Small food and consumer-goods packers still stack cartons by hand at the end of their lines. They need a compact palletizing cell: a robot arm that takes cartons from a roller infeed and stacks them on pallets. They buy from dealers, who bring the cell through ordinary works doors, set it up in a day and later fit other grippers. Dealers also supply the area guarding each site needs, so the cell must accept its signal.

The maker builds packaging machines in small batches, with two fitters for this product and no more than 15,000 euro for tooling. The arm must hold its load when power fails. The hall is dry, with cardboard dust; the infeed is wiped down wet.

| Subject | Target or limit |
|---|---|
| Volume | 120 cells a year |
| Works cost | 25,000 euro |
| Carton | 400 x 300 x 200 mm, up to 8 kg |
| Rate | 5 cartons a minute |
| Large pallet | 1,200 x 800 x 144 mm (EN 13698-1), five layers, 40 cartons |
| Or half pallets | two of 800 x 600 mm, 20 cartons each |
| Infeed | roller tops 800 mm above the floor, to meet the packing line; lane set from 300 to 600 mm |
| Floor, with pallets | 4.5 x 3.0 m |
| Any unit that is moved | 2.0 x 1.8 m in plan, 2.0 m high |
| Mass, complete | 600 kg |
| Supply | 230 V single phase, 16 A; air at 6 bar |
| Tool face | ISO 9409-1-50-4-M6 |
| Openings from above to the infeed's drive, and at its end | 5 mm (EN 619) |
| Emergency stops | at infeed, arm and hand control |
| Air temperature | 5 to 40 °C |

**Design reasoning**

**What the stack asks of the arm**

The top of a full stack is 144 + 5 x 200 = 1,144 mm up, and cartons arrive with their tops at 1,000 mm. I put the shoulder at 802 mm, between the lowest and highest places. A lifting column would make every layer easy, but it adds a guided, driven axis to a cost aim that is already tight. The arm stands on a fixed pedestal.

Three parallel axes (shoulder, elbow, wrist) carry the head and keep it level; a base axis swings it and a tool axis squares the carton. Parallelogram rods could replace the wrist drive, but they would put scissoring gaps along both links.

The links are 655 and 560 mm between axes. The tool axis lies 114 mm beyond the wrist and 203 mm to the side of the base axis. In the top layer the wrist is 522 mm above the shoulder, so the tool axis reaches √((√(1,215² − 522²) + 114)² + 203²) = 1,228 mm. The far corner cartons need 1,254 mm. In the fourth layer the reach is 1,301 mm, which is enough. I turn the top layer's far row lengthwise: three cartons instead of four, so 39 on the pallet.

**The shoulder is the tight joint**

Carton and gripper are 10 kg, 1.416 m out: 10 x 9.81 x 1.416 = 139 N m. The arm's own weight adds about as much. I estimate 280 N m at the shoulder and 117 at the elbow, still to be tested.

A bought arm of this reach would, I expect, take most of the cost aim. I design one hollow joint in three sizes instead: frameless motor, strain wave reducer, spring-applied brake and two encoders.

| Joint | Reducer | Lasting / peak | Needed, static |
|---|---|---|---|
| Base | 32, 120:1 | 281 / 418 N m | none |
| Shoulder | 32, 120:1 | 281 / 418 N m | 280 N m |
| Elbow | 25, 120:1 | 140 / 216 N m | 117 N m |
| Wrist | 17, 100:1 | 32 / 54 N m | about 24 N m |
| Tool | 17, 100:1 | 32 / 54 N m | none |

A size 25 at the shoulder would have half the torque needed. The size above 32 would give margin, but makes the two heaviest joints bigger. I stay with 32 for now, but a stretched arm exceeds its 178 N m life rating, and the elbow's 87. At 280 N m the shoulder's reducer lasts (178/280)³, a quarter of its rated life. The mean torque over a whole stack must be worked out before release; if life falls short, these joints need the next size.

The base only accelerates. The load's inertia is 10 x 1.43² = 20 kg m², and the arm about doubles it. Reaching 120°/s in half a second takes 40 x 4.2 = 168 N m, before the motor's own rotor.

The shoulder brake holds 5 x 120 = 600 N m, the elbow's 300 and the wrist's 60, each over twice its load.

The upper arm is a 101.6 mm square extrusion with 3 mm walls. Through its screw holes the section modulus is about 26,000 mm³, so 280 N m gives 11 N/mm². Parts join by a spigot, a dowel and radial screws under a rubber band. At the 104 mm coupling, 418 N m is 670 N on each of twelve M5 screws.

**Gripping without touching the neighbours**

Side clamps need room between cartons, which a full layer doesn't have. Four 80 mm bellows cups on 165 x 280 mm stay 27 and 20 mm inside the carton's edges. Rated at 170 N each, they give 680 N against 78 N of carton. The plate bolts to the standard tool face, so dealers can change it.

Supply, bus and an 8 mm vacuum tube run through base, shoulder and elbow. The wrist's cable bush has a 9.3 mm bore, too small for the tube beside the wires, so the tube leaves the forearm and arches over the wrist.

**Two units and three pallet places**

In one piece the machine would be over 3 m long. I split it into an arm unit and an infeed, both on castors. Two screwed bars and a plug join them.

A solid 25 mm steel base plate, 1,445 x 1,380 mm, would weigh 391 kg. The plinth is instead a 4.76 mm folded deck and two channel beams, welded to four cross tubes. A 203 mm box column carries the arm directly, so the 1.9 mm cabinet round it takes none of the arm's load. Levelling feet stand 325 mm to the right of the arm's axis. Cabinet and plinth, some 320 kg, hold the arm down with 320 x 9.81 x 0.325 = 1,020 N m against about 300.

The large pallet stands at the right end, 85 mm off the deck, against three blades that fold flush when half pallets are used. Those go at the sides, against plates and square guards. Flush sensors see all three places.

**An infeed meant for wiping**

The infeed's frame, covers and rollers are stainless. The 50.8 mm rollers lie 76.2 mm apart, so a 300 mm carton always rests on at least three. One gearmotor drives them by chains at 93 rpm, or 15 m/min. A comb goes down between the rollers and guards the chains from above. The side guides slide on rods and close the lane to 290 mm.

**Making 120 a year**

The T-shaped joint shells are sand cast in A356: seven a cell from five patterns. A die for each shape would break the tooling limit. Casting asks for 4 to 6 mm walls and stock on the machined faces. Most round joint parts are turned from 6061, rotor shafts from 7075. Cabinet, plinth and guards are laser cut, folded and welded, which needs no dedicated tools. Reducers, motors, brakes, encoders, cups, switchgear, controller, gearmotor and pendant are bought.

**Wiring, assembly, service**

A 2 kW supply feeds the arm at 48 V through two contactors. The safety relay opens these and two separate stop lines, so the brakes close. Each joint has its own drive board, and the loom parts at seven keyed connectors. In base and shoulder an aluminium angle leads the board's heat to the rim.

The plinth is welded first, the cabinet lowered over the column, and the equipped backplates let in through the top. Joints are built and wired on the bench with open backs. The arm is then stacked outward from its base, plugging each connector, and the covers go on last. To change a joint, a fitter peels off the bands and undoes the couplings. The backplates lift out under the lids.

**Check against the brief**

- Carton of 8 kg: not shown. The shoulder's static torque is 280 N m of 281, by estimate; the arm is to be weighed and the torque tested. Any more asks for a lighter arm or a larger reducer. Reducer life is the weak spot if the arm often works stretched.
- Large pallet: missed, 39 cartons instead of 40. A shoulder at least 60 mm higher, plus lift for setting down, would reach the last corners; 120 mm gives 1,277 mm, and 1,258 with the carton lifted 50 mm. The arm's paths past the infeed have to be worked out for that height first: if the shoulder alone swings 32° from the folded pose, the gripper runs into the last two rollers.
- Half pallets: met. The farthest carton is just under 1,176 mm from the base axis, and the top layer's reach is 1,228 mm.
- Rate: to be tested. Two 183° swings at 120°/s take 3 s of the 12, before acceleration.
- Infeed height and lane: met, 800 mm and 290 mm upward past 600.
- Floor: met, 3.96 x 2.68 m with the far guide fully open.
- Moved units: met, 1.46 x 1.62 m and 1.52 m high with the arm folded; the infeed 1.81 x 1.34 m and 1.41 m high with its guides closed in.
- Mass: 320 kg of cabinet and plinth, about 45 of arm and 190 of infeed make some 555 kg by estimate; to be weighed.
- Supply: 2.5 kW is 11 A at 230 V, met. Air is regulated from 6 bar.
- Tool face: met, four M6 threads on a 50 mm circle.
- Gaps: met at the comb, 2.5 mm, and along the last roller, 4.3 mm. Met at the far end of the nip strip, 1 mm: a strip that ended with the roller's tube would leave 7 mm open to the side frame. It lies 1 mm above the middle of the rollers, to clear a nut on the rail. Missed under the rollers, by 1 mm at two corners. The gearmotor's plate ends 10 mm below the chain guard's edge, and a higher plate would still leave 5 mm toward the drive chain. So a 3 mm lip is welded on the plate and rises to that edge. From the rail, the plate stands at 46 mm and the guard's back at 41.02, which leaves 46 - 3.04 - 41.02 = 1.9 mm along the lip. Round its two ends a ball of almost 6 mm still passes: the lip stops up to 3.8 mm short of the chain guard, whose round bend lies 4.5 mm above the drive guard's sides. A drive guard 3 mm higher would leave less than 5 mm there, and still clear the chain guard by 1.5 mm.
- Stops: met, two on the cabinet, one on the infeed and one on the pendant.
- Area guard's signal: met, an M12 socket leads it to the safety relay.
- Holding without power: the brake ratings hold the arm. The carton then hangs on the vacuum. Cardboard leaks, so the solenoid valve's suction side is open without current and goes on feeding the ejector. That uses air while the cell stands switched off, until the regulator is shut. A power cut can stop the works' compressor too; once its air is used up only the ejector's check valve holds. How long is to be tested, so nobody may go under a hanging carton. If that is too short to lower the arm, the vacuum line needs a tank.
- 5 to 40 °C and dust: to be tested. The cabinet has filtered air, and the joints have felt rings and O-rings.
- Wet wiping: open. Water can pass the comb to the plain steel chains; a wiping trial must show whether they have to be stainless.
- Cost and tooling: not costed. The shared joint design, sand castings and folded sheet serve them. Parts and patterns must be priced before release.
- Two fitters, and set-up in a day: both still to be timed. Each fitter has 60 cells a year to build.

The arm has no force-limiting safety function. It may run by itself only with a scanner or light curtain on the guard socket.

The model that follows still has the low shoulder, which must be raised before the cell is sold for the large pallet. It also has the low drive guard, which must be raised before any cell is released.

design.py (build123d, millimetres) builds the pieces and their assembly, and ends with product, the parts list, where each made piece names the folder of its shop programs. Its other words: bodies: what moves as one, the first standing still; joins: how the copies of a body hold; joints: a tree, each at 0 in the pose drawn; stops: copies that meet at the end of a range; couples: gears, screws, belts and cables; cables: drawn only; order: each copy with the way it comes from, and how far; show: about six seconds of the product at work; yearly: how many are made in a year; spec: the ratings, loads, sizes and flows of such a product; drives: what moves each axis; tools: tool points with their payload. Part 1 of 6:

FILE: design.py
"""Cobot palletizing cell: a five-axis arm with a suction gripper on its cabinet and plinth, and a roller infeed."""

from functools import cache
from math import atan2, copysign, cos, degrees, hypot, pi, radians, sin, sqrt, tan

from build123d import *


# ---------------------------------------------------------------- shop standards
CLEAR = {3: 3.4, 4: 4.5, 5: 5.5, 6: 6.6, 8: 9, 10: 11, 12: 13.5}  # clearance holes, ISO 273
CAP_HEAD = {3: 5.5, 4: 7, 5: 8.5, 6: 10, 8: 13, 10: 16, 12: 18}  # ISO 4762
BUTTON_HEAD = {3: 5.7, 4: 7.6, 5: 9.5, 6: 10.5, 8: 14, 10: 17.5}  # ISO 7380
KEY = {3: 2.5, 4: 3, 5: 4, 6: 5, 8: 6, 10: 8, 12: 10}
CLINCH = {4: (5.4, 7.9, 2), 6: (8.7, 11, 4)}  # self-clinching nuts: hole, body, height
G14 = 13.16  # G1/4 pipe thread, ISO 228
PITCH = {3: 0.5, 4: 0.7, 5: 0.8, 6: 1, 8: 1.25, 10: 1.5, 12: 1.75, 16: 2, 18: 1, 20: 1.5, 22: 1.5, 32: 1.5, G14: 1.337}
SLIP, COUPLING_PLAY, WELD_PLAY = 0.04, 0.06, 0.5  # of a pilot or a bonded seat, of a coupling's spigot, and in a tube that is welded
PRESS, REAMED = 0.04, 0.02  # interference on a turned seat; a dowel's hole is this much under or over size
LEAD = 0.5  # lead-in chamfer
EDGE_BREAK = 0.3  # on cut edges that a hand meets
SUNK = 0.4  # a countersunk head on a round face lies this far under it
ABOVE, BELOW = (Align.CENTER, Align.CENTER, Align.MIN), (Align.CENTER, Align.CENTER, Align.MAX)
FLIP = Rot(180, 0, 0)
UP, DOWN, LEFT, RIGHT, FRONT, BACK = (0, 0, 1), (0, 0, -1), (-1, 0, 0), (1, 0, 0), (0, -1, 0), (0, 1, 0)

# ---------------------------------------------------------------- arm
UPPER_ARM, FOREARM = 655, 560  # from axis to axis
TURN, LEAN, BEND = -4, -3, -100
BAND_T, BAND_WRAP = 2, 359.5
RIM_H, RIM_SPIGOT, COVER_T = 8, 10, 3  # the black rim and the cover in it
RIM_SCREWS, COVER_SCREWS = 4, 6
END_WALL, RIM_WALL, BLEND = 8, 5, 4  # castings: behind a coupling, round the rim, and the blend of the branch
CAST_STOCK = 2.5  # on a casting's machined faces
PILOT, BRAKE_PILOT, PLATE_PILOT = 2, 1.5, 3  # output flange on the reducer, brake in the motor cup, encoder plate on the brake
COUPLING_PIN, COUPLING_PIN_L = 4, 8
PIN_LAND, PIN_RELIEF = 1 / 6, 3 / 4  # of a diamond pin's diameter: each land, and the width across the relief
PIN_UNDER = 0.01  # its head is g6
ZERO_D, ZERO_DEEP, ZERO_AT = 3, 5, 135  # a two-pin gauge in housing and output flange sets a joint's zero
ENCODER_T, HEAD_T, HEAD_W, HEAD_DEEP = 5, 6, 26, 13  # rings and read heads
ENCODER_PLATE_T, STANDOFF_STUD = 5, 4.5
BOARD_D, BOARD_BORE, BOARD_FLAT, BOARD_T = 82, 22, 33, 1.6  # the flat lets the cables by
BOARD_PCD, BOARD_POSTS, POST_H, LONG_POST_H, TALL_POST_H = 69, (70, 135, 225, 290), 20, 22, 32
# In base and shoulder an aluminium angle takes the heat from under the transistors to the rim
SINK, SINK_T, SINK_W, SINK_Y, SINK_POSTS = (50.8, 38.1), 9.525, 42, 12.5, [(-15, 43), (15, 43), (-3, 33)]
SINK_H = 37.5  # its short leg is faced to this, so that the pad on it is always squeezed
BOARD_PAD, RIM_PAD_T = (16, 3), 2  # gap pads before they are squeezed
LOOM_PLUG, LOOM_NOSE, LOOM_PINS, LOOM_ENTRY = (22, 13, 16), (18, 9, 8), dict(plus=5.5, minus=0.5, bus=-5.5), 6  # each half of the connector at a coupling
SHAFT_FLAT, SPLINES = 0.45, 12  # the flat drives the brake's hub, and the hub's splines the disc
FELT_GAP, FELT_T = 1, 1.4
WAVE_H = 1.4  # working height of the wave washer behind the rotor's bearing
SLEEVE_D, SLEEVE_BORE, SLEEVE_L = 9, 7.5, 4  # round the motor's leads
BUSH_WALL, BUSH_L, BUSH_LIP = 0.5, 5, 2  # in both ends of a cable tube
# On the drive board. The supply's two lugs lie on each other, so that the other joints' current does not pass the board
SUPPLY_TERMINALS, PHASE_TERMINALS = dict(plus=(26, -21.5), minus=(12, -17.5)), dict(U=(-9.5, 33.6), V=(2.9, 33.6), W=(27.8, 7.3))
TERMINAL_HOLE, SUPPLY_SCREWS = {3: 3.2, 4: 4.3}, dict(plus=4, minus=3)  # the minus lug does not take the plus screw
TUBE_PLUG, FLAT_PLUG, BRAKE_PLUG, HEAT_PLUG, ENCODER_PLUGS = (15, 0), (20.1, -7.2), (28.5, -4), (28.5, 17.5), [(-28, -7), (-28, 7)]


class Wide:
    """The coupling of the large joints: a spigot in a socket, with radial screws under a band"""
    D, DEPTH, BORE, BAND, SCREW, COUNT = 104, 18, 84, 20, 5, 12


class Narrow:
    """The coupling of the forearm and wrist"""
    D, DEPTH, BORE, BAND, SCREW, COUNT = 76, 14, 58, 13, 4, 8


class Large:
    """Base and shoulder joint. Z points to the output from the reducer's seat, X along the branch."""
    NAME, COUPLING, BRANCH = "Large", Wide, Wide
    OD, LENGTH, BRANCH_D, BRANCH_Z, BRANCH_X, BRANCH_SCREW = 156, 180, 132, -70, 110, 20
    RIM_D, COVER_D, COLLAR_D, FLANGE_D, OUT = 148, 120, 154, 132, 33
    # Strain wave unit, size 32, and all that follows
    GEAR, GEAR_D, GEAR_T, GEAR_PCD, GEAR_M, GEAR_SCREW, BODY_D, BODY_Z = 32, 147, 11, 132, 5, 30, 115, -32.5
    OUT_D, OUT_Z, OUT_PCD, OUT_M, OUT_SCREW = 97, 25, 72, 5, 16
    IN_D, IN_Z, IN_PCD, IN_M, HOLLOW_D, HOLLOW_BORE = 54, -39.5, 45, 4, 44, 36
    SEAT, CUP_PCD, CUP_M, CUP_SCREW, CUP_FLOOR, CUP_END = 16, 132, 4, 16, -80, -90
    MOTOR_D, STACK, GAP_D, ROTOR_BORE, HUB = 100, 25, 75, 62, 30
    BEARING, SHAFT_D, SHAFT_BORE, RACE_D, BEARING_D, BEARING_W = 6805, 25, 22, 28.8, 37, 7
    BRAKE_D, BRAKE_H, BRAKE_PCD, BRAKE_M, BRAKE_SCREW = 96, 22, 86, 4, 35
    TUBE_D, TUBE_WALL, TUBE_BEARING, TUBE_SEAT, TUBE_RACE, TUBE_BEARING_D, TUBE_BEARING_W = 20.637, 1.6, 6804, 20, 23.8, 32, 7
    WALL, ENCODER_D, OUT_PIN, OUT_SHANK, OUT_PIN_L, WAVE, LEAD_D, LANE = 6, 40, 6, 4, 16, (30.6, 36.6, 0.4), 2.2, 64
    RATIO, EFFICIENCY, GEAR_LASTING, GEAR_PEAK = 120, 0.75, 281, 459  # high-torque series: its limits for average and for repeated peak torque, N m
    TORQUE, PER_AMP, AMPS, WATTS, BRAKE, SPEED = 3.4, 0.16, 29, 850, 5, 120
    GRAMS = dict(case=3060, output=900, input=400, stack=430, windings=250, rotor=260, brake=620, disc=45, hub=35)


class Medium:
    """Elbow joint."""
    NAME, COUPLING, BRANCH = "Medium", Wide, Wide
    OD, LENGTH, BRANCH_D, BRANCH_Z, BRANCH_X, BRANCH_SCREW = 130, 148, 120, -64, 90, 16
    RIM_D, COVER_D, COLLAR_D, FLANGE_D, OUT = 124, 100, 124, 120, 28
    # Strain wave unit, size 25, and all that follows
    GEAR, GEAR_D, GEAR_T, GEAR_PCD, GEAR_M, GEAR_SCREW, BODY_D, BODY_Z = 25, 115, 9, 102, 4, 25, 90, -27.5
    OUT_D, OUT_Z, OUT_PCD, OUT_M, OUT_SCREW = 76, 21, 57, 4, 14
    IN_D, IN_Z, IN_PCD, IN_M, HOLLOW_D, HOLLOW_BORE = 42, -33.5, 35.5, 3, 35, 29
    SEAT, CUP_PCD, CUP_M, CUP_SCREW, CUP_FLOOR, CUP_END = 14, 106, 4, 16, -63, -73
    MOTOR_D, STACK, GAP_D, ROTOR_BORE, HUB = 85, 16, 63, 51, 20
    BEARING, SHAFT_D, SHAFT_BORE, RACE_D, BEARING_D, BEARING_W = 6805, 25, 22, 28.8, 37, 7
    BRAKE_D, BRAKE_H, BRAKE_PCD, BRAKE_M, BRAKE_SCREW = 76, 19, 66, 4, 30
    TUBE_D, TUBE_WALL, TUBE_BEARING, TUBE_SEAT, TUBE_RACE, TUBE_BEARING_D, TUBE_BEARING_W = 20.637, 1.6, 6804, 20, 23.8, 32, 7
    WALL, ENCODER_D, OUT_PIN, OUT_SHANK, OUT_PIN_L, WAVE, LEAD_D, LANE = 4, 40, 5, 4, 14, (30.6, 36.6, 0.4), 2, 54.5
    RATIO, EFFICIENCY, GEAR_LASTING, GEAR_PEAK = 120, 0.75, 140, 217  # high-torque series, N m
    TORQUE, PER_AMP, AMPS, WATTS, BRAKE, SPEED = 1.7, 0.16, 15, 430, 2.5, 120
    GRAMS = dict(case=1428, output=420, input=200, stack=202, windings=190, rotor=133, brake=340, disc=26, hub=31)


class Small:
    """Wrist and tool joint."""
    NAME, COUPLING, BRANCH = "Small", Narrow, Narrow
    OD, LENGTH, BRANCH_D, BRANCH_Z, BRANCH_X, BRANCH_SCREW = 100, 128, 92, -68, 64, 14
    RIM_D, COVER_D, COLLAR_D, FLANGE_D, OUT = 96, 76, 92, 92, 26
    # Strain wave unit, size 17, and all that follows
    GEAR, GEAR_D, GEAR_T, GEAR_PCD, GEAR_M, GEAR_SCREW, BODY_D, BODY_Z = 17, 84, 7, 74, 3, 20, 64, -28.5
    OUT_D, OUT_Z, OUT_PCD, OUT_M, OUT_SCREW = 54, 20, 40, 3, 12
    IN_D, IN_Z, IN_PCD, IN_M, HOLLOW_D, HOLLOW_BORE = 32, -35.5, 25.5, 3, 24, 19
    SEAT, CUP_PCD, CUP_M, CUP_SCREW, CUP_FLOOR, CUP_END = 10, 78, 3, 12, -60, -68
    MOTOR_D, STACK, GAP_D, ROTOR_BORE, HUB = 60, 10, 43, 33, 15
    BEARING, SHAFT_D, SHAFT_BORE, RACE_D, BEARING_D, BEARING_W = 6803, 17, 14, 19.9, 26, 5
    BRAKE_D, BRAKE_H, BRAKE_PCD, BRAKE_M, BRAKE_SCREW = 56, 16, 48, 3, 25
    TUBE_D, TUBE_WALL, TUBE_BEARING, TUBE_SEAT, TUBE_RACE, TUBE_BEARING_D, TUBE_BEARING_W = 12.7, 1.2, 6801, 12, 14.9, 21, 5
    WALL, ENCODER_D, OUT_PIN, OUT_SHANK, OUT_PIN_L, WAVE, LEAD_D, LANE = 4, 30, 3, 2.5, 10, (21.4, 25.6, 0.3), 1.8, 41.5
    RATIO, EFFICIENCY, GEAR_LASTING, GEAR_PEAK = 100, 0.65, 39, 54
    TORQUE, PER_AMP, AMPS, WATTS, BRAKE, SPEED = 0.5, 0.095, 9, 200, 0.6, 234
    GRAMS = dict(case=680, output=200, input=120, stack=68, windings=65, rotor=45, brake=160, disc=11, hub=19)


class Knuckle:
    """The forearm's root, on the elbow's output. Z = 0 is the face of its socket."""
    NAME, COUPLING, BRANCH, WALL = "Knuckle", Wide, Narrow, Medium.WALL
    OD, LENGTH, BRANCH_D, BRANCH_Z, BRANCH_X, BRANCH_SCREW = Medium.OD, 136, 104, -76, 88, 20


class Barrel:
    """The level link from wrist to head. Z = 0 is the shoulder of its spigot."""
    NAME, COUPLING, BRANCH, WALL = "Barrel", Narrow, Narrow, Small.WALL
    OD, LENGTH, BRANCH_D, BRANCH_Z, BRANCH_X, BRANCH_SCREW = Small.OD, 102, Small.BRANCH_D, -50, Small.BRANCH_X, Small.BRANCH_SCREW


class UpperLink:
    NAME, COUPLING, SIDE, WALL, CORNER, COLLAR_D, PLUG, BORE = "Upper arm", Wide, 101.6, 3, 36, 120, 38, 82


class ForeLink:
    NAME, COUPLING, SIDE, WALL, CORNER, COLLAR_D, PLUG, BORE = "Forearm", Narrow, 82.55, 2.5, 28, 96, 38, 65


FITTING_COLLAR, LINK_SCREWS, PLUG_PLAY = 8, (12, 30), 0.6  # epoxy fills the play
UpperLink.LENGTH = UPPER_ARM - Large.BRANCH_X - Medium.BRANCH_X - 2 * FITTING_COLLAR
ForeLink.LENGTH = FOREARM - Knuckle.BRANCH_X - Small.BRANCH_X - 2 * FITTING_COLLAR
AIR_EXIT, AIR_EXIT_D = 80, 25  # where the vacuum tube leaves the forearm's far side

for s, standoff in ((Large, ("Tall standoff", TALL_POST_H)), (Medium, ("Long standoff", LONG_POST_H)), (Small, ("Standoff", POST_H))):
    s.STANDOFF, s.POST_H = standoff
    s.RATED = min(round(s.TORQUE * s.RATIO * s.EFFICIENCY), s.GEAR_LASTING)
    s.PEAK = min(round(s.AMPS * s.PER_AMP * s.RATIO * s.EFFICIENCY), s.GEAR_PEAK)
    s.STACK_Z = s.IN_Z - 4  # front of stator and rotor
    s.LEAD_Z = s.STACK_Z - s.STACK - 4.8  # where the motor's lead leaves its cup
    s.PLATE_Z = s.CUP_END - s.BRAKE_H  # front of the encoder plate
    s.HEAD_Z = s.PLATE_Z - ENCODER_PLATE_T
    s.BOARD_Z = s.HEAD_Z - s.POST_H  # 3 or more behind the cable tube's bearing
    s.TUBE_END = s.HEAD_Z - 2 * HEAD_T - s.TUBE_BEARING_W
    s.TUBE_BORE = s.TUBE_D - 2 * s.TUBE_WALL
    s.TUBE_FIT = s.TUBE_SEAT + 0.01  # k5 for its bearing; the output flange is pressed on the same size
    s.RING_Z = [s.HEAD_Z - k * HEAD_T - (HEAD_T + ENCODER_T) / 2 for k in (0, 1)]  # backs of the motor's and the output's encoder ring
    s.HEAD_X = 2 - s.ENCODER_D / 2  # the flat on the encoder plate against which the read heads lie
    s.WAVE_Z = s.CUP_FLOOR - s.BEARING_W - WAVE_H
    s.COLLAR_H = s.OUT_Z - PILOT - 0.5
    s.COLLAR_SEAT = s.COLLAR_H - s.GEAR_M - 1  # under the heads of the reducer's screws
    s.WEB_Z = s.OUT + 2  # under the heads of the output's screws
    s.JOURNAL = s.SHAFT_D - SLIP  # for the brake's hub
    s.RING_BORE = (s.SHAFT_D - 1, s.TUBE_SEAT)  # of the motor's and the output's encoder ring, as they are bought
    s.RING_SEAT = [bore + PRESS for bore in s.RING_BORE]  # each ends at a shoulder
SINK_Z = Large.HEAD_Z - POST_H

BASE_D, BASE_H, BASE_FOOT, BASE_PCD, BASE_SCALLOP, BASE_BORE = 200, 66, 14, 170, 28, 92
BASE_DOWEL, BASE_DOWEL_D, DIAMOND_SHANK, BASE_GLAND_Z, BASE_GLAND_X, BASE_GLAND_FACE = 80, 8, 6, 26, 66, 32
BASE_CLOCK = 202.5  # the way the conduit leaves
BASE_MIDDLE = -65  # of its range, so that the blind sector falls between two pallets
BASE_PAD_D, BASE_PAD_T, BASE_PAD_GAP = 192, 18, 2  # the bare steel under the base, and how far it stands over the arm plate
PAD_GASKET_T = 13  # foam round it, under the hood
TOOL_D, TOOL_Z, TOOL_SEAT = 72, 48, 36
TOOL_PCD, TOOL_RECESS, TOOL_DOWEL = 50, 31.5, 6  # ISO 9409-1-50-4-M6

# ---------------------------------------------------------------- gripper
CUPS_X, CUPS_Y, GRIP_OFFSET = 165, 280, 87  # the lips stay 20 or more inside the edges of a 400 x 300 carton
GRIP_T, GRIP_EDGE, GRIP_ROUND, GRIP_LOBE, GRIP_WINDOW = 4.76, 20, 2, 42, (150, 85, 84)
CUP_D, CUP_H, STEM_D, STEM_H, STEM_HOLE = 80, 60, 21, 22, 15.5
MANIFOLD = (57.15, 34.925, 31.75)  # with its elbow, it passes under the barrel
PORT_X, PORT_Z, MANIFOLD_SCREW = 9.5, 15, 22.5
AIR_D, ELBOW_Z, ELBOW_REACH, FITTING_H = 8, 15.5, 23.5, 19

# ---------------------------------------------------------------- plinth; the arm's base axis is x = y = 0
THIN, STOUT, PLATE, THICK, HEAVY = 1.9, 3.04, 4.76, 6.35, 9.53  # sheet and plate
DECK_Z, SKIRT_Z, DECK_X, BEAM_END, PLINTH_Y, BEAM_W = 200, 20, (-745, 515), -930, 690, 120
BEAM_H, DECK_Y = DECK_Z - SKIRT_Z, PLINTH_Y - BEAM_W
PLUG_X, PLUG_HOLE, PLUG_D = -864, 62, 70  # the capped hole for a lifting bar
CROSS, CROSS_WALL, CROSS_L, CROSS_X = 76.2, 4, 1340, (-620, -110, 110, 400)
PAD_T, PAD_W, PAD_L, PAD_Y, PAD_HOLES = 15.88, 110, 200, 440, (75, 70)
FEET = [(x, side * (PAD_Y + PAD_HOLES[1])) for x in (CROSS_X[0] + PAD_HOLES[0], CROSS_X[3] - PAD_HOLES[0]) for side in (-1, 1)]
FOOT_HOLE = 38  # in the deck, for the key and socket that set a foot
PAD_Z = DECK_Z - PLATE - CROSS - PAD_T
COLUMN, COLUMN_WALL, CAP_T, CAP_W = 203.2, 6.35, 19.05, 226  # the pedestal
ARM_PLATE, ARM_PLATE_SCREWS = (290, 560), (244, 250)
SWITCH_X, SWITCH_PLATE, SWITCH_SCREWS, SIDE_EYE = -540, (310, 150), (284, 60), 138  # the pallet switch, and the flush sensor right of it
GUARD_W, GUARD_TIP, GUARD_OUT, GUARD_Z, GUARD_LEG = 156, 64, 110, (-92, 33), 30  # they meet the top and bottom boards of a pallet
SWITCH_ROLLER, SWITCH_TRAVEL = 40, 6  # after 2 it reports a pallet that has run on to the guards' tips
ROLLER_OUT = GUARD_OUT + SWITCH_TRAVEL - SWITCH_ROLLER / 2
PALLET, PALLET_BLOCK, PALLET_GAP = (800, 1200, 144), 145, 85  # EN 13698-1; it stands off the plinth's right end, clear of the wrist and of a hand on the main switch
PALLET_EYE_Y, PALLET_EYE_Z, EYE_L, EYE_SUNK = 250, PALLET[2] - 11, 45, 0.5  # two flush sensors
# Three blades fold out of the deck's right skirt: two meet the pallet's corner blocks, and a longer one the side of its middle block
BLADE_W, BLADE_EDGE, BLADE_Z, BLADE_TAIL, BLADE_PLAY, BLADE_LAP = 40, 15, 45, 35, 0.7, 25
BLADE_SCREW, BLADE_LUG, BLADE_LUG_T = (10, 10, 8, 13), (30, 40), 15.88  # shoulder and thread, ISO 7379
BLADE_X, BLADE_L = DECK_X[1] - BLADE_EDGE, BLADE_EDGE + PALLET_GAP
BLADES = {
    "near stop": ("Pallet stop", (PALLET_BLOCK - PALLET[1]) / 2, BLADE_L),
    "far stop": ("Pallet stop", (PALLET[1] - PALLET_BLOCK) / 2, BLADE_L),
    "side stop": ("Side stop", (PALLET_BLOCK + HEAVY) / 2, BLADE_L + BLADE_LAP)}
DOCK_Y, DOCK_W, DOCK_LUG = (-370, 450), 40, 45  # two bars tie the conveyor's stand to the deck
CASTOR_H, CASTOR_D, CASTOR_W, CASTOR_TRAIL, WIDE_CASTOR = 100, 75, 25, 30, 32
FOOT_PAD_T = 4

# ---------------------------------------------------------------- cabinet
CAB_X, CAB_Y, CAB_TOP, CAB_FOOT = (-700, 500), 390, 625, 45
OPENING_Z, PANEL_X, MULLION, GAP = (236, 600), 116, 25, 3
PANEL_SCREW_X, PANEL_SCREW_Z, ARM_SOCKET_AT = 107, (252, 584), (-76, 545)
ARM_PLUG_D, ARM_PLUG_OUT, ARM_SOCKET_M, ARM_SOCKET_DEEP = 40, 36, 32, 22
LID_Y, LID_IN, LID_LAP, GASKET_T, GASKET_GAP = 384, 4, 22, 3, 2  # the two lids in the top, and the foam under them
SEAL_SQUEEZE, SEAL_DEEP = 0.4, 7  # the seal in the gap round a door
DOOR_FLANGE, PIVOT_HOLE = 28, 8.3
LOCK_IN, LOCK_UP, LOCK_SCREWS, LOCK_T = 42, 40, (-50, -85), 7
STRIP_W, STRIP_OUT, STRIP_H, STRIP_HOLE = 30, 17, 350, PANEL_X - PANEL_SCREW_X
STOP_AT = [(404, -170), (404, 170)]
MAIN_SWITCH_AT = (-246, 560)
FAN_AT, FAN, FAN_SCREWS, VENT_AT, FILTER_T = (300, 470), 120, 105, (-420, 470), 12  # in the back
INLETS_X, INLET_Z = dict(mains=-640, conveyor=-530, guard=-140, air=150, exhaust=420, drain=380), 260
INLET_GLANDS = dict(air=16, exhaust=16, drain=12)
HOOD_PLUG, HOOD_SOCKET, HOOD_CUTOUT, HOOD_SCREWS = (73, 43, 57), (93, 43, 29), (66, 35), (83, 32)  # the conveyor's connector, size 10 B
RELEASE_AT, BUTTON_SHROUD = [(x, 560) for x in (-120, -60, 0, 60)], (26, 32, 21)  # in the back, a key and three shrouded buttons free the brakes of base, shoulder and elbow
INLET_D, INLET_DEEP, INLET_T, INLET_SCREWS, GROMMET_HOLE = 42, 25, 8, 56, 14
POCKET_Y, POCKET_OUT, POCKET_Z, POCKET_EAR = 280, 125, (370, 498), 30
CHEEK_Y, CHEEK_Z, CHEEK_BARS = 270, (186, 220, 362), [(-785, 278), (-745, 305)]
BACKPLATE_Y, BACKPLATE_H, BACKPLATE_FOOT = 120, 390, 110
POWER_X, AIR_X, POWER_FEET, AIR_FEET = (-652, -180), (180, 452), (-520, -270), (230, 345)
DIN_Z, DIN_X = 525, (-645, -187)
ARM_PLATE_Z, LID_Z = CAB_TOP + THICK, CAB_TOP + GASKET_GAP + THIN
ARM_Z = ARM_PLATE_Z + BASE_PAD_GAP
CAP_Z = ARM_Z - BASE_PAD_T
PANEL_HOLE = 22.3  # for 22 mm buttons, IEC 60947-5-1

# Units on the backplates: middle x and z, width, height, depth
POWER_SUPPLY = (-485, 330, 295, 127, 41)
CONTROLLER = (316, 500, 230, 130, 60)
RESISTOR = (316, 400, 165, 40, 20)  # on the plate's back, in the fan's stream
REGULATOR = (216, 320, 42, 130, 50)
VALVE = (296, 320, 66, 26, 36)
EJECTOR = (392, 320, 70, 36, 30)
LOWERING_RESISTOR, LOWERING_RELAY = (-290, 255, 50, 28, 16), (-220, 255, 30, 32, 34)
CHOPPER, CHOPPER_AT, CHOPPER_HOLES = (90, 70), (-255, 330), (80, 60)
CHOPPER_PLUGS, CHOPPER_PLUG_H = dict(supply=(-22, 26), resistor=(2, 26), status=(26, 26)), 12
BREAKER, CONTACTOR, SAFETY_RELAY, CONTROL_SUPPLY, TERMINALS = (36, 85, 72), (45, 80, 88), (45, 99, 114), (40, 125, 113), (84, 70, 55)  # on the DIN rail
ARM_BREAKER, BRAKE_BREAKER, EARTH_TERMINALS = (18, 85, 72), (18, 85, 72), (54, 50, 42)
DIN_AT = dict(breaker=-612, supply=-562, arm=-520, contactors=(-483, -432), brakes=-394, relay=-357, terminals=-287, earth=-215)
PLATE_EARTH, HOOD_EARTH, DECK_EARTH, PANEL_EARTH = (-196, 420), (-125, -150), (-115, -200), (0, 380)  # studs


class LeftLid:
    """Its limits, where along y its screws stand, and the x and y of its earth stud."""
    NAME, X, SCREWS_Y, EARTH = "Left lid", (CAB_X[0] + LID_IN, -ARM_PLATE[0] / 2 - GAP), (-345, 0, 345), (-230, -60)


class RightLid:
    NAME, X, SCREWS_Y, EARTH = "Right lid", (ARM_PLATE[0] / 2 + GAP, CAB_X[1] - LID_IN), (-230, 230), (230, -60)


# ---------------------------------------------------------------- conveyor; its middle is the origin of its pieces
CONVEYOR_AT, BED_L, BED_Y, RAIL_Y, BED_Z = (-1570, 145), 1380, 595, 545, (665, 806)
RAIL_FLANGE, COVER_TOP = 43, 100
FINGER_GAP, FINGER_DROP = 2.5, 10
ROLLERS, ROLLER_D, ROLLER_WALL, ROLLER_TOP, AXLE_D = 18, 50.8, 1.5, 800, 12.7
CHAIN_PITCH, TEETH, CHAIN_ROLLER, CHAIN_INNER, CHAIN_PLATE, CHAIN_PIN, CHAIN_W = 9.525, 16, 6.35, 5.72, 8.2, 3.28, 13.5  # 06B, ISO 606
ROLLER_PITCH, SPROCKET_R = 8 * CHAIN_PITCH, CHAIN_PITCH / 2 / sin(pi / TEETH)
AXLE_Z = ROLLER_TOP - ROLLER_D / 2
ROLLER_X = [(k - (ROLLERS - 1) / 2) * ROLLER_PITCH for k in range(ROLLERS)]
ROWS, HEAD_L, CAP_L, CAP_PLUG = (12, 30), 46, 7, 8  # from the rails' inner faces; the chains' connecting links look at the other row
R8 = (12.7, 28.575, 7.94)  # the rollers' bearings
DRIVEN = 8  # the gearmotor's chain runs over this roller and the next
DRIVE_X, DRIVE_DROP = ROLLER_X[DRIVEN] + ROLLER_PITCH / 2, sqrt((28 * CHAIN_PITCH) ** 2 - (ROLLER_PITCH / 2) ** 2)
DRIVE_Z, DRIVE_Y, DRIVE_SCREWS = AXLE_Z - DRIVE_DROP, HEAD_L - RAIL_Y, 96
SPACER_X, SPACER_Z = 125, 690  # two posts tie the motor plate to the near rail
GUARD_T, COMB_Y, COMB_Z, COMB_SCREWS_X = 1.52, 39.5 - RAIL_Y, (715, 741, 804), (100, 370, 640)  # chain guards
SHROUD_HALF, SHROUD_EAR, SHROUD_Z, SHROUD_SCREWS = 70.5, 24, (472, 735), (168, 140, DRIVE_X, 570)
LEG, LEG_WALL, LEG_CAP, LEG_X, LEG_SCREW = 60.325, 2, 12.7, (-658, 553), 17
LEG_Y = BED_Y - 26
BRACE, BRACE_Z, STRETCHER_H = 50.8, (139, 570), 38.1
STRETCHER_Z = BRACE_Z[0] - (BRACE + STRETCHER_H) / 2
HANGER_X, HANGER_W, HANGER_Z, HANGER_RETURN, HANGER_SCREWS = -50, 294, 351, 30, 100
TIE_D, TIE_X, TIE_Z = 19.05, 71, 381
BRACKET_X, BRACKET_Z, BRACKET_SCREWS = 400, (688, 905), (705, 750)
GUIDE_L, GUIDE_H, GUIDE_T, GUIDE_Z, GUIDE_Y, BAR_H, ROD_D = 1410, 66.675, 12.7, 878, (485, 255), 44.45, 12.7
GUIDE_TRAVEL, BRACKET_OUT, BRACKET_FOOT, BRACKET_SLEEVE = (80, 370), 36, 14, (26, 84)  # the lane closes from 740 to 290
ROD_WASHER = (6.4, 18, 1.6)  # ISO 7093; the stop on a rod's end
GUIDE_SCREWS = (-660, -330, 0, 330, 660)
COVER_SCREWS_X = (-600, -200, 200, 600)
STOP_X, STOP_Z, NIP = BED_L / 2 + 4.2, (760, 798, 812), 4
EYE_X, EYE_Y, EYE_BACK, EYE_H = 570, RAIL_Y + 14, 6, 13.5
POST, POST_WALL, POST_X, POST_Z, POST_Y = (76.2, 50.8), 3, -760, (696, 1290), -620
POST_EXIT, ANCHOR_W, ANCHOR_TOP = 725, 56, 795
POST_PLATE_X, POST_PLATE_T, POST_SCREWS = -630, 7.94, [(x, z) for x in (-675, -645) for z in (712, 780)]
HOLDER_X, HOLDER_Z, HOLDER_DEEP = (-915, -672), (1165, 1317), (130, 215)
PENDANT, PENDANT_AT, PENDANT_BUMP = (320, 200, 50), (-830, 1270), 44
PENDANT_STUDS, STUD_NECK, STUD_HEAD = [(x, 1285) for x in (-890, -815)], 8, 14  # it hangs on these
HOOK_AT, HOOK_L, HANK_D, HANK_TURNS = (-850, 1290), 150, 124, 12  # 4.7 m of its cable hang behind the holder
BOX_W, BOX_Z, BOX_DEEP, BOX_LIP = 290, (227, BED_Z[0]), 275, 20
BOX_X = [LEG_X[0] + BRACE / 2 + THICK + x for x in (0, BOX_W)]
BOX_INSIDE, STAY_Y, STAY = BOX_DEEP - PLATE - BED_Y, -375, 36
BOX_SCREWS, BUTTONS_X, BUTTONS_Z = (-500, -420), (-564, -498, -432), (590, 522)
BOX_GLANDS = dict(data=12, control=16, mains=16, earth=12, motor=16, pendant=16, eye=12)  # one for each cable, in a row
BOX_GLAND_X, BOX_GLAND_Z = {name: -571 + 30 * k for k, name in enumerate(BOX_GLANDS)}, BOX_Z[0] + 45
INVERTER, BOX_TERMINALS, BOX_EARTH = (-481, 420, 72, 142, 130), (-481, 590, 140, 40, 30), (-570, 380)


class LeftDoor:
    """The opening of a door: hinge side, lock side, bottom, top, and the face it lies in."""
    HINGE, LOCK, Z0, Z1, FACE, LOCK_Z = -PANEL_X - MULLION, CAB_X[0] + 32, *OPENING_Z, -CAB_Y, 417


class RightDoor:
    HINGE, LOCK, Z0, Z1, FACE, LOCK_Z = PANEL_X + MULLION, CAB_X[1] - 32, *OPENING_Z, -CAB_Y, 417


class BoxDoor:
    HINGE, LOCK, Z0, Z1, FACE, LOCK_Z = BOX_X[0] + BOX_LIP, BOX_X[1] - BOX_LIP, BOX_Z[0] + THICK, BOX_Z[1] - THICK, -BED_Y, 420


for door, (from_edge, from_face) in ((LeftDoor, (23, 16)), (RightDoor, (23, 16)), (BoxDoor, (11, 9))):  # the pivot
    door.HAND = 1 if door.LOCK > door.HINGE else -1
    door.PIVOT = (door.HINGE + door.HAND * from_edge, door.FACE + from_face)
    door.EARTH = (door.PIVOT[0] + door.HAND * 45, 400)
    door.SWING = 2 * degrees(atan2(from_edge, from_face))
    door.SPINDLE = (door.LOCK - door.HAND * (GAP + LOCK_IN), door.FACE, door.LOCK_Z + LOCK_UP)


# ================================================================ sketches, places and holes that many pieces use
def half_section(*corners):
    """Half the section of a round piece, from corners (diameter, z); a third number chamfers that corner."""
    points = [Vector(c[0] / 2, c[1]) for c in corners]
    outline = []
    for k, corner in enumerate(corners):
        neighbours = (points[k - 1], points[(k + 1) % len(points)])
        outline += [points[k] + (n - points[k]).normalized() * corner[2] for n in neighbours] if corner[2:] else [points[k]]
    with BuildSketch(Plane.XZ) as section:
        with BuildLine():
            Polyline(*outline, close=True)
        make_face()
    return section.sketch


def ring_section(bore, outside, z0, z1, edge=0):
    broken = (edge,) if edge else ()
    return half_section((bore, z0), (outside, z0, *broken), (outside, z1, *broken), (bore, z1))


def folded(plane, t, *corners):
    """The section of a sheet that is bent square at these corners of one face; the metal lies to the left."""
    inside = 4 if t == STOUT else t
    points = [Vector(*c) for c in corners]
    ways = [(b - a).normalized() for a, b in zip(points, points[1:])]
    lefts = [Vector(-w.Y, w.X) for w in ways]
    with BuildSketch(plane) as section:
        with BuildLine():
            for depth in (0, t):
                at = points[0] + lefts[0] * depth
                for k in range(1, len(ways)):
                    radius = inside + (t - depth if ways[k].dot(lefts[k - 1]) > 0 else depth)
                    corner = points[k] + (lefts[k - 1] + lefts[k]) * depth
                    Line(at, corner - ways[k - 1] * radius)
                    at = corner + ways[k] * radius
                    TangentArc(corner - ways[k - 1] * radius, at, tangent=ways[k - 1])
                Line(at, points[-1] + lefts[-1] * depth)
            for k in (0, -1):
                Line(points[k], points[k] + lefts[k] * t)
        make_face()
    return section.sketch


def outline(plane, *corners, radius=0):
    with BuildSketch(plane) as sketch:
        with BuildLine():
            Polyline(*corners, close=True)
        make_face()
        if radius:
            fillet(sketch.vertices(), radius)
    return sketch.sketch


def panel(plane, u, v, radius):
    """A rectangle between limits, with round corners."""
    return outline(plane, (u[0], v[0]), (u[1], v[0]), (u[1], v[1]), (u[0], v[1]), radius=radius)


def across_y(y):
    """The plane at y on which a sketch has x and z."""
    return Plane.XZ.offset(-y)


def span(middle, size):
    return middle - size / 2, middle + size / 2


def facing(point, way, x=None):
    """A place at a point whose Z looks that way."""
    return Plane(point, x_dir=x, z_dir=way).location


def circle_of(pcd, count, z=0, start=0, way=UP):
    """Places on a bolt circle."""
    return [Rot(0, 0, start + 360 * k / count) * facing((pcd / 2, 0, z), way, RIGHT) for k in range(count)]


def round_about(d, count, z):
    """Places evenly round a cylinder, looking outward."""
    return [Rot(0, 0, 360 * (k + 0.5) / count) * facing((d / 2, 0, z), RIGHT, UP) for k in range(count)]


def within(frame, places):
    return [frame * place for place in places]


def drill(places, d, depth, start=0.25):
    """Holes that enter at these places, against their Z."""
    with Locations(*[place * Pos(0, 0, start) for place in places]):
        Cylinder(d / 2, depth + start, align=BELOW, mode=Mode.SUBTRACT)


def tap_blind(places, m, depth):
    """Blind threads, with the core hole that runs on under them."""
    drill(places, m, depth)
    drill(places, round(m - PITCH[m], 1), depth + 3 * PITCH[m])


def countersink(places, m, depth, sunk=0.0):
    """Holes for ISO 10642 screws."""
    mouth = 2.24 * m + 2 * (sunk + LEAD)
    drill(places, CLEAR[m], depth)
    with Locations(*[place * Pos(0, 0, LEAD) for place in places]):
        Cone(CLEAR[m] / 2, mouth / 2, (mouth - CLEAR[m]) / 2, align=BELOW, mode=Mode.SUBTRACT)


def break_edges(edges, size):
    """With size 0 the piece is left as it is cut."""
    if size:
        chamfer(edges, size)


def hexagon(across, z=0):
    with BuildSketch(Plane.XY.offset(z)) as sketch:
        RegularPolygon(across / 2, 6, major_radius=False)
    return sketch.sketch


def block(x, y, z, mode=Mode.ADD):
    """A box between limits."""
    with Locations((sum(x) / 2, sum(y) / 2, sum(z) / 2)):
        Box(abs(x[1] - x[0]), abs(y[1] - y[0]), abs(z[1] - z[0]), mode=mode)


# ================================================================ standard parts
@cache
def make_cap_screw(m, length):
    with BuildPart() as screw:
        revolve(half_section((0, -length), (m, -length, 0.1 * m), (m, 0), (CAP_HEAD[m], 0), (CAP_HEAD[m], m, 0.09 * m), (0, m)), Axis.Z)
        extrude(hexagon(KEY[m], m), -0.55 * m, mode=Mode.SUBTRACT)
    return screw.part


@cache
def make_button_screw(m, length):
    head, high = BUTTON_HEAD[m], 0.55 * m
    with BuildPart() as screw:
        with BuildSketch(Plane.XZ):
            with BuildLine():
                Polyline((0.35 * m, high), (0, high), (0, -length), (0.4 * m, -length), (m / 2, 0.1 * m - length), (m / 2, 0), (head / 2, 0), (head / 2, 0.1 * m))
                RadiusArc((head / 2, 0.1 * m), (0.35 * m, high), -0.9 * m)
            make_face()
        revolve(axis=Axis.Z)
        extrude(hexagon(KEY[m] - (0.5 if m < 5 else 1), high), -0.35 * m, mode=Mode.SUBTRACT)
    return screw.part


@cache
def make_flat_screw(m, length):
    with BuildPart() as screw:
        revolve(half_section((0, -length), (m, -length, 0.1 * m), (m, -0.62 * m), (2.24 * m, 0), (0, 0)), Axis.Z)
        extrude(hexagon(KEY[m] - (0.5 if m < 5 else 1)), -0.44 * m, mode=Mode.SUBTRACT)
    return screw.part


@cache
def make_ring(bore, outside, high):
    """Washers, felt rings, bearing rings, and with no bore dowels."""
    with BuildPart() as ring:
        revolve(ring_section(bore, outside, 0, high, 0.3 if high > 4 else 0), Axis.Z)
    return ring.part


@cache
def make_o_ring(bore, cord):
    with BuildPart() as ring:
        Torus((bore + cord) / 2, cord / 2)
    return ring.part


@cache
def make_nut(m, across, high):
    with BuildPart() as nut:
        extrude(hexagon(across), high)
        Hole(m / 2)
    return nut.part


@cache
def make_clinch_nut(m):
    shank, body, high = CLINCH[m]
    with BuildPart() as nut:
        revolve(half_section((m, -0.9), (shank, -0.9), (shank, 0), (body, 0), (body, high), (m, high)), Axis.Z)
    return nut.part


@cache
def make_grommet(hole, sheet, bore):
    """Z = 0 is the sheet's face"""
    rim, barb = hole + 4, hole + 1.5
    with BuildPart() as grommet:
        revolve(half_section((bore, 1.5), (rim, 1.5, 0.8), (rim, 0), (hole, 0), (hole, -sheet), (barb, -sheet), (hole - 2, -sheet - 2), (bore, -sheet - 2)), Axis.Z)
    return grommet.part


@cache
def make_standoff(high):
    """Hexagon standoff M3, male and female."""
    with BuildPart() as post:
        extrude(hexagon(5.5), high)
        Cylinder(1.5, STANDOFF_STUD, align=BELOW)
        drill([Pos(0, 0, high)], 3, 7)
    return post.part


GLAND_THREAD, GLAND_H, GLAND_BORE = 9, 24, 14
CABLE_GLANDS, GLAND_PITCH, LONG_THREAD = {12: (15, 19, 4.5), 16: (20, 22, 8)}, 1.5, 15  # EN 62444: across flats, height, and the insert closed on its thickest cable


@cache
def make_gland():
    """Conduit gland M20 x 1.5; the claws that grip the conduit are left undrawn"""
    with BuildPart() as gland:
        revolve(half_section((0, -GLAND_THREAD), (20, -GLAND_THREAD, LEAD), (20, 0), (23, 0), (23, 8), (26, 8), (26, GLAND_H, 3), (0, GLAND_H)), Axis.Z)
        extrude(hexagon(25), 6)
        Hole(GLAND_BORE / 2)
    return gland.part


def make_cable_gland(m):
    """Grips and seals one cable; body, insert and cap nut are drawn as one"""
    across, high, bore = CABLE_GLANDS[m]
    with BuildPart() as gland:
        revolve(half_section((0, -LONG_THREAD), (m, -LONG_THREAD, LEAD), (m, 7), (across - 1, 7), (across - 1, high, 3), (0, high)), Axis.Z)
        extrude(hexagon(across), 4)
        extrude(hexagon(across, 7), 7)
        Hole(bore / 2)
    return gland.part


# ================================================================ arm: places of its screws
def branch_socket(s):
    """The socket at the end of a shell's branch; Z looks into it."""
    return facing((s.BRANCH_X, 0, s.BRANCH_Z), LEFT, UP)


def coupling_screws(c, d):
    return round_about(d, c.COUNT, c.DEPTH / 2 - (0 if c is Wide else 0.5))


def gear_screws(s, z):
    return circle_of(s.GEAR_PCD, 12, z)


def cup_screws(s, z, way=DOWN):
    return circle_of(s.CUP_PCD, 6, z, 15, way)


def rotor_screws(s, z):
    return circle_of(s.IN_PCD, 6, z, 0, DOWN)


def brake_screws(s, z):
    return circle_of(s.BRAKE_PCD, 3, z, 0, DOWN)


def board_posts(z, way=DOWN):
    return [Rot(0, 0, angle) * facing((BOARD_PCD / 2, 0, z), way, RIGHT) for angle in BOARD_POSTS]


def sink_posts(z):
    return [facing((*at, z), DOWN, RIGHT) for at in SINK_POSTS]


def head_screws(s, z):
    return [facing((s.HEAD_X - 9, y, z), DOWN) for y in (-9, 9)]


def puller_threads(s, k):
    return circle_of((s.RING_BORE[k] + s.ENCODER_D) / 2, 2, 0, 90, DOWN)


def output_pin(s, z, way=UP):
    """Between two of the output's screws."""
    return circle_of(s.OUT_PCD, 1, z, 15, way)


def coupling_pin(c, z, way=UP, angle=0):
    return circle_of(c.D + COUPLING_PIN + 2, 1, z, angle, way)


def zero_holes(d, z, count):
    return [Rot(0, 0, ZERO_AT + 180 * k) * facing((d / 2, 0, z), RIGHT, UP) for k in range(count)]


def rim_screws(d, z):
    return round_about(d, RIM_SCREWS, z)


def cover_screws(s, z):
    return circle_of(s.COVER_D - 9, COVER_SCREWS, z, 0)


def tool_screws(z):
    return [place for k, place in enumerate(circle_of(Small.OUT_PCD, 12, z)) if k % 3]


def link_screws(side, z):
    return [Rot(0, 0, 90 * k) * facing((side / 2, 0, z(at)), RIGHT, UP) for k in range(4) for at in LINK_SCREWS]


def register(s):
    """The turned bore at a shell's back that takes the rim."""
    return s.OD - 2 * RIM_WALL


# ================================================================ arm: castings
def tee(s, front=0, back=0, branch=0):
    """The outside of a T-shaped shell with its blend; the foundry lengthens its three ends."""
    with BuildPart() as body:
        with Locations((0, 0, front)):
            Cylinder(s.OD / 2, s.LENGTH + front + back, align=BELOW, rotation=(0, 0, 180))
        with BuildSketch(Plane((0, 0, s.BRANCH_Z), x_dir=UP, z_dir=RIGHT)):
            Circle(s.BRANCH_D / 2)
        extrude(amount=s.BRANCH_X + branch)
        fillet(body.edges().filter_by(GeomType.BSPLINE), BLEND if -s.BRANCH_Z - s.BRANCH_D / 2 >= BLEND + 2 else BLEND - 1.5)
    return body.part


def socket_section(c, band_d):
    """What the machine takes away inside and outside a socket."""
    inside = half_section((0, 0), (c.D + 2 * LEAD, 0), (c.D, LEAD), (c.D, c.DEPTH), (0, c.DEPTH))
    return [inside, ring_section(band_d - 2 * BAND_T, band_d + 30, 0, c.BAND)]


def cut_socket(frame, c, band_d):
    for section in socket_section(c, band_d):
        revolve(frame * section, Axis(frame.position, Plane(frame).z_dir), mode=Mode.SUBTRACT)
    sleeve = band_d - 2 * BAND_T
    countersink(within(frame, coupling_screws(c, sleeve)), c.SCREW, (sleeve - c.D) / 2 + 1, SUNK)
    drill(within(frame, coupling_pin(c, 0, DOWN)), COUPLING_PIN + REAMED, COUPLING_PIN_L / 2 + 1.5)


def passage(s):
    """The cored way through the branch."""
    return s.BRANCH.D - 8


def throat(s):
    """Diameter and length of the cored room that lightens a narrow branch."""
    return s.BRANCH_D - 2 * s.WALL - 4, s.BRANCH_X - s.BRANCH.DEPTH - s.WALL


def cut_shell(s, room_from):
    """The cored room in a shell, its branch's socket, and the seat of its rim."""
    room, seat, end = s.OD - 2 * s.WALL, register(s), -s.LENGTH
    revolve(half_section((0, room_from), (room, room_from, 1.2), (room, end + RIM_SPIGOT + 1), (seat, end + RIM_SPIGOT + 1), (seat, end + LEAD), (seat + 2 * LEAD, end), (0, end)), Axis.Z, mode=Mode.SUBTRACT)
    revolve(half_section((s.OD - 2, end), (s.OD + 2, end), (s.OD + 2, end + 2)), Axis.Z, mode=Mode.SUBTRACT)
    drill([branch_socket(s) * FLIP], passage(s), s.BRANCH_X)
    if s.BRANCH is Narrow:
        drill([facing((0, 0, s.BRANCH_Z), LEFT, UP)], *throat(s))
    cut_socket(branch_socket(s), s.BRANCH, s.BRANCH_D)
    countersink(rim_screws(s.OD, end + RIM_SPIGOT / 2 + 1), 3, RIM_WALL + 1, SUNK / 2)


def make_housing(s):
    with BuildPart() as housing:
        add(tee(s))
        cut_shell(s, -s.SEAT - CAST_STOCK)
        bore = s.BODY_D + 0.02  # H7 for the reducer
        revolve(half_section((0, 0), (bore + 2 * LEAD, 0), (bore, -LEAD), (bore, -s.SEAT), (0, -s.SEAT)), Axis.Z, mode=Mode.SUBTRACT)
        revolve(ring_section(0, register(s) - 1, -s.SEAT - 5, -s.SEAT), Axis.Z, mode=Mode.SUBTRACT)  # back face for the motor cup
        drill(gear_screws(s, 0), s.GEAR_M, s.SEAT)
        drill(cup_screws(s, 0, UP), s.CUP_M, s.SEAT)
        drill(zero_holes(s.OD, -s.SEAT / 2, 1), ZERO_D + REAMED, ZERO_DEEP)
    return housing.part


def make_knuckle():
    c = Knuckle.COUPLING
    with BuildPart() as knuckle:
        add(tee(Knuckle))
        cut_shell(Knuckle, -c.DEPTH - END_WALL)
        drill([Pos()], c.D - 8, c.DEPTH + END_WALL)
        cut_socket(FLIP, c, Medium.FLANGE_D)
    return knuckle.part


def spigot_corners(c, z):
    """Corners of a coupling's spigot whose shoulder is at z, from its root outward."""
    return [(c.D - COUPLING_PLAY, z), (c.D - COUPLING_PLAY, z + c.DEPTH - LEAD, 1)]


def drill_spigot(c, z, bore, pin_at=0):
    """The threads of a coupling's screws, and the hole of its dowel."""
    drill(within(Pos(0, 0, z), coupling_screws(c, c.D)), c.SCREW, (c.D - bore) / 2 + 1)
    drill(coupling_pin(c, z, UP, pin_at), COUPLING_PIN - REAMED, COUPLING_PIN_L / 2 + 1.5)


def make_barrel():
    c = Barrel.COUPLING
    with BuildPart() as barrel:
        add(tee(Barrel))
        revolve(half_section((0, 0), *spigot_corners(c, 0), (0, c.DEPTH - LEAD)), Axis.Z)
        cut_shell(Barrel, -END_WALL)
        drill([Pos(0, 0, c.DEPTH)], c.BORE, c.DEPTH + END_WALL)
        drill_spigot(c, 0, c.BORE, 90)
    return barrel.part


# ================================================================ arm: turned pieces of a joint
def cup_barrel(s):
    return s.MOTOR_D + 6


def lead_hole(s):
    return facing((cup_barrel(s) / 2, 0, s.LEAD_Z), RIGHT, UP)

def make_motor_cup(s):
    """Carries stator, rear bearing and brake, centred on the reducer's body. The bearing's outer ring slides, against a wave washer"""
    front, step, stack_end, back = -s.SEAT, s.BODY_Z - 1, s.STACK_Z - s.STACK, s.CUP_END - BRAKE_PILOT
    flange, sleeve, barrel, lip = register(s) - 4, s.BODY_D + 6, cup_barrel(s), s.RACE_D + 1
    with BuildPart() as cup:
        revolve(half_section(
            (s.BODY_D + 0.02, front, LEAD), (flange, front, LEAD), (flange, front - 5, LEAD), (sleeve, front - 5), (sleeve, step - 3, 1), (barrel, step - 3), (barrel, back, 1),
            (s.BRAKE_D + SLIP, back, LEAD), (s.BRAKE_D + SLIP, s.CUP_END), (lip, s.CUP_END, LEAD), (lip, s.WAVE_Z), (s.BEARING_D + SLIP / 2, s.WAVE_Z),
            (s.BEARING_D + SLIP / 2, s.CUP_FLOOR, LEAD), (s.MOTOR_D - 3, s.CUP_FLOOR), (s.MOTOR_D - 3, stack_end), (s.MOTOR_D + SLIP, stack_end),
            (s.MOTOR_D + SLIP, step, LEAD), (s.BODY_D + 0.02, step)), Axis.Z)
        drill(cup_screws(s, front - 5), CLEAR[s.CUP_M], 5)
        drill(brake_screws(s, s.CUP_END), s.BRAKE_M, s.CUP_FLOOR - s.CUP_END)
        drill([lead_hole(s)], SLEEVE_D, 9)
    return cup.part


def make_rotor_shaft(s):
    """Bolts to the reducer's input and carries magnets, bearing, brake hub and encoder ring"""
    lip, hub_end, end, shoulder = s.IN_Z + 4, s.IN_Z - s.HUB, s.RING_Z[0], s.RING_Z[0] + ENCODER_T
    seat_end, seat = s.CUP_FLOOR - s.BEARING_W, s.SHAFT_D + 0.01
    with BuildPart() as shaft:
        revolve(half_section(
            (s.IN_D + 0.02, lip, LEAD), (s.ROTOR_BORE + 5, lip, LEAD), (s.ROTOR_BORE + 5, s.STACK_Z), (s.ROTOR_BORE - SLIP, s.STACK_Z), (s.ROTOR_BORE - SLIP, hub_end, LEAD),
            (s.SHAFT_D + 2, hub_end), (s.SHAFT_D + 2, s.CUP_FLOOR), (seat, s.CUP_FLOOR), (seat, seat_end), (s.JOURNAL, seat_end - 1), (s.JOURNAL, shoulder),
            (s.RING_SEAT[0], shoulder), (s.RING_SEAT[0], end, 0.3), (s.SHAFT_BORE, end), (s.SHAFT_BORE, s.IN_Z, LEAD), (s.IN_D + 0.02, s.IN_Z)), Axis.Z)
        drill(rotor_screws(s, hub_end), CLEAR[s.IN_M], s.HUB)
        block((s.JOURNAL / 2 - SHAFT_FLAT, s.SHAFT_D), (-10, 10), (end, s.CUP_END), Mode.SUBTRACT)
    return shaft.part


def make_collar(s):
    """The black ring over the reducer's flange."""
    with BuildPart() as collar:
        revolve(half_section((s.GEAR_D + 0.3, 0.3, LEAD), (s.COLLAR_D, 0.3, LEAD), (s.COLLAR_D, s.COLLAR_H, 1.5), (s.BODY_D + 0.3, s.COLLAR_H), (s.BODY_D + 0.3, s.GEAR_T, LEAD), (s.GEAR_D + 0.3, s.GEAR_T)), Axis.Z)
        drill(gear_screws(s, s.COLLAR_H), CLEAR[s.GEAR_M], s.COLLAR_H - s.GEAR_T)
        drill(gear_screws(s, s.COLLAR_H), CAP_HEAD[s.GEAR_M] + 0.7, s.COLLAR_H - s.COLLAR_SEAT)
    return collar.part


def output_corners(s):
    """The underside of an output flange, from the cable tube's seat outward."""
    return [(s.TUBE_FIT - PRESS, s.OUT_Z + 2, 0.2), (s.HOLLOW_D + 2, s.OUT_Z + 2), (s.HOLLOW_D + 2, s.OUT_Z), (s.OUT_D + 0.02, s.OUT_Z), (s.OUT_D + 0.02, s.OUT_Z - PILOT, 0.3)]


def make_output_flange(s):
    c, low = s.COUPLING, s.OUT_Z - PILOT
    with BuildPart() as flange:
        revolve(half_section(
            *output_corners(s), (s.FLANGE_D, low, LEAD), (s.FLANGE_D, s.OUT, LEAD), *spigot_corners(c, s.OUT), (c.BORE, s.OUT + c.DEPTH - LEAD, LEAD),
            (c.BORE, s.WEB_Z), (s.TUBE_FIT - PRESS, s.WEB_Z, 0.2)), Axis.Z)
        drill(circle_of(s.OUT_PCD, 12, s.WEB_Z), CLEAR[s.OUT_M], s.WEB_Z - s.OUT_Z)
        drill(output_pin(s, s.WEB_Z), s.OUT_SHANK - REAMED, s.WEB_Z - s.OUT_Z)
        drill(zero_holes(s.FLANGE_D, (low + s.OUT) / 2, 2), ZERO_D + REAMED, ZERO_DEEP)
        drill_spigot(c, s.OUT, c.BORE)
    return flange.part


def make_tool_flange():
    """ISO 9409-1-50-4-M6."""
    s, recess = Small, TOOL_Z - 6
    with BuildPart() as flange:
        revolve(half_section(
            *output_corners(s), (TOOL_D, s.OUT_Z - PILOT, LEAD), (TOOL_D, TOOL_Z - 6, 1), (63, TOOL_Z - 6), (63, TOOL_Z, LEAD), (TOOL_RECESS, TOOL_Z, 0.3),
            (TOOL_RECESS, recess), (TOOL_RECESS - 2, recess), (TOOL_RECESS - 2, s.WEB_Z), (s.TUBE_FIT - PRESS, s.WEB_Z, 0.2)), Axis.Z)
        drill(tool_screws(TOOL_Z), CLEAR[s.OUT_M], TOOL_Z - s.OUT_Z)
        drill(tool_screws(TOOL_Z), CAP_HEAD[s.OUT_M] + 0.7, TOOL_Z - TOOL_SEAT)
        tap_blind(circle_of(TOOL_PCD, 4, TOOL_Z, 45), 6, 13)
        drill([Pos(0, TOOL_PCD / 2, TOOL_Z)], TOOL_DOWEL + REAMED, 9)
        drill(output_pin(s, s.OUT_Z, DOWN), s.OUT_SHANK - REAMED, s.OUT_PIN_L / 2 + 1.5)
        drill(zero_holes(TOOL_D, s.OUT_Z + PILOT, 2), ZERO_D + REAMED, ZERO_DEEP)
    return flange.part


def make_cable_tube(s):
    """Keeps the cables off the rotor. Its front is pressed in the output flange; its back carries the output's encoder ring and runs in a bearing"""
    front, back = s.OUT_Z + 2, s.RING_Z[1] + ENCODER_T
    with BuildPart() as tube:
        revolve(half_section(
            (s.TUBE_BORE, s.TUBE_END), (s.TUBE_FIT, s.TUBE_END, 0.3), (s.TUBE_FIT, s.TUBE_END + s.TUBE_BEARING_W), (s.RING_SEAT[1], s.RING_Z[1]), (s.RING_SEAT[1], back),
            (s.TUBE_D, back), (s.TUBE_D, front), (s.TUBE_FIT, front), (s.TUBE_FIT, s.WEB_Z, 0.3), (s.TUBE_BORE, s.WEB_Z)), Axis.Z)
    return tube.part


def encoder_crown(s):
    return s.ENCODER_D + 8


def make_encoder_plate(s):
    """Centred on the brake. Its crown goes over both encoder rings and holds the cable tube's bearing; a flat on it places the read heads"""
    lip, pilot, room, seat = s.BRAKE_D + 4, s.BRAKE_D + SLIP, s.ENCODER_D + 2, s.TUBE_BEARING_D + SLIP / 2
    brim, front, floor = max(lip, BOARD_D - 2), s.PLATE_Z + PLATE_PILOT, s.TUBE_END + s.TUBE_BEARING_W
    step = [(lip, s.PLATE_Z), (brim, s.PLATE_Z)] if brim > lip else []
    with BuildPart() as plate:
        revolve(half_section(
            (pilot, front, 0.3), (lip, front, 0.3), *step, (brim, s.HEAD_Z, LEAD), (encoder_crown(s), s.HEAD_Z), (encoder_crown(s), s.TUBE_END, LEAD),
            (seat, s.TUBE_END, 0.3), (seat, floor, LEAD), (room, floor), (room, s.PLATE_Z, LEAD), (pilot, s.PLATE_Z)), Axis.Z)
        block((-brim, s.HEAD_X), span(0, brim), (s.TUBE_END, s.HEAD_Z), Mode.SUBTRACT)
        if step:  # the cables pass
            block((BOARD_FLAT, brim), span(0, brim), (s.HEAD_Z, front), Mode.SUBTRACT)
        drill(brake_screws(s, s.HEAD_Z), CLEAR[s.BRAKE_M], ENCODER_PLATE_T)
        drill(board_posts(s.HEAD_Z) + head_screws(s, s.HEAD_Z) + (sink_posts(s.HEAD_Z) if s is Large else []), 3, ENCODER_PLATE_T)
    return plate.part


SINK_AT = Pos(0, SINK_Y + SINK[0], SINK_Z) * FLIP


def make_heat_sink():
    """Sawn from angle, whose heel is the X axis. Its long leg lies under the board's power stage, and its short leg ends on the rim"""
    with BuildPart() as sink:
        block(span(0, SINK_W), (0, SINK[0]), (0, SINK_T))
        block(span(0, SINK_W), (0, SINK_T), (0, SINK_H))
        countersink(within(SINK_AT.inverse(), sink_posts(SINK_Z - SINK_T)), 3, SINK_T, SUNK)
        drill(within(SINK_AT.inverse(), board_posts(SINK_Z - SINK_T)[:1]), 8, SINK_T)
    return sink.part


def make_gap_pad(wide, t):
    """Z = 0 sticks on the heat sink"""
    with BuildPart() as pad:
        block(span(0, SINK_W), (0, wide), (0, -t))
    return pad.part


def make_drive_board():
    """Servo drive of one joint, parts toward the cover"""
    with BuildPart() as board:
        with BuildSketch():
            Circle(BOARD_D / 2)
            with Locations((BOARD_FLAT, 0)):
                Rectangle(BOARD_D, BOARD_D, align=(Align.MIN, Align.CENTER), mode=Mode.SUBTRACT)
            Circle(BOARD_BORE / 2, mode=Mode.SUBTRACT)
        extrude(amount=BOARD_T)
        drill(board_posts(BOARD_T, UP), 3.2, BOARD_T)
        for name, (x, y) in (SUPPLY_TERMINALS | PHASE_TERMINALS).items():  # for the tips of their screws; the board lies face down
            drill([Pos(x, -y, BOARD_T)], TERMINAL_HOLE[SUPPLY_SCREWS.get(name, 3)], BOARD_T)
    return board.part


def cover_spigot(s):
    return s.COVER_D - 18


def make_rim(s):
    """The black ring at a shell's back, bedded in removable sealant. Z = 0 lies on the shell."""
    spigot, floor, back = register(s) - 2 * SLIP, RIM_H - COVER_T, -4
    with BuildPart() as rim:
        revolve(half_section(
            (spigot - 10, -RIM_SPIGOT, LEAD), (spigot, -RIM_SPIGOT, LEAD), (spigot, 0), (max(s.RIM_D, spigot + 4), 0), (max(s.RIM_D, spigot + 4), RIM_H, 3), (s.COVER_D + 0.4, RIM_H, EDGE_BREAK),
            (s.COVER_D + 0.4, floor), (cover_spigot(s), floor, LEAD), (cover_spigot(s), back), (spigot - 10, back)), Axis.Z)
        tap_blind(cover_screws(s, floor), 3, 5.8)
        drill(rim_screws(register(s), -RIM_SPIGOT / 2 - 1), 3, 6)
    return rim.part
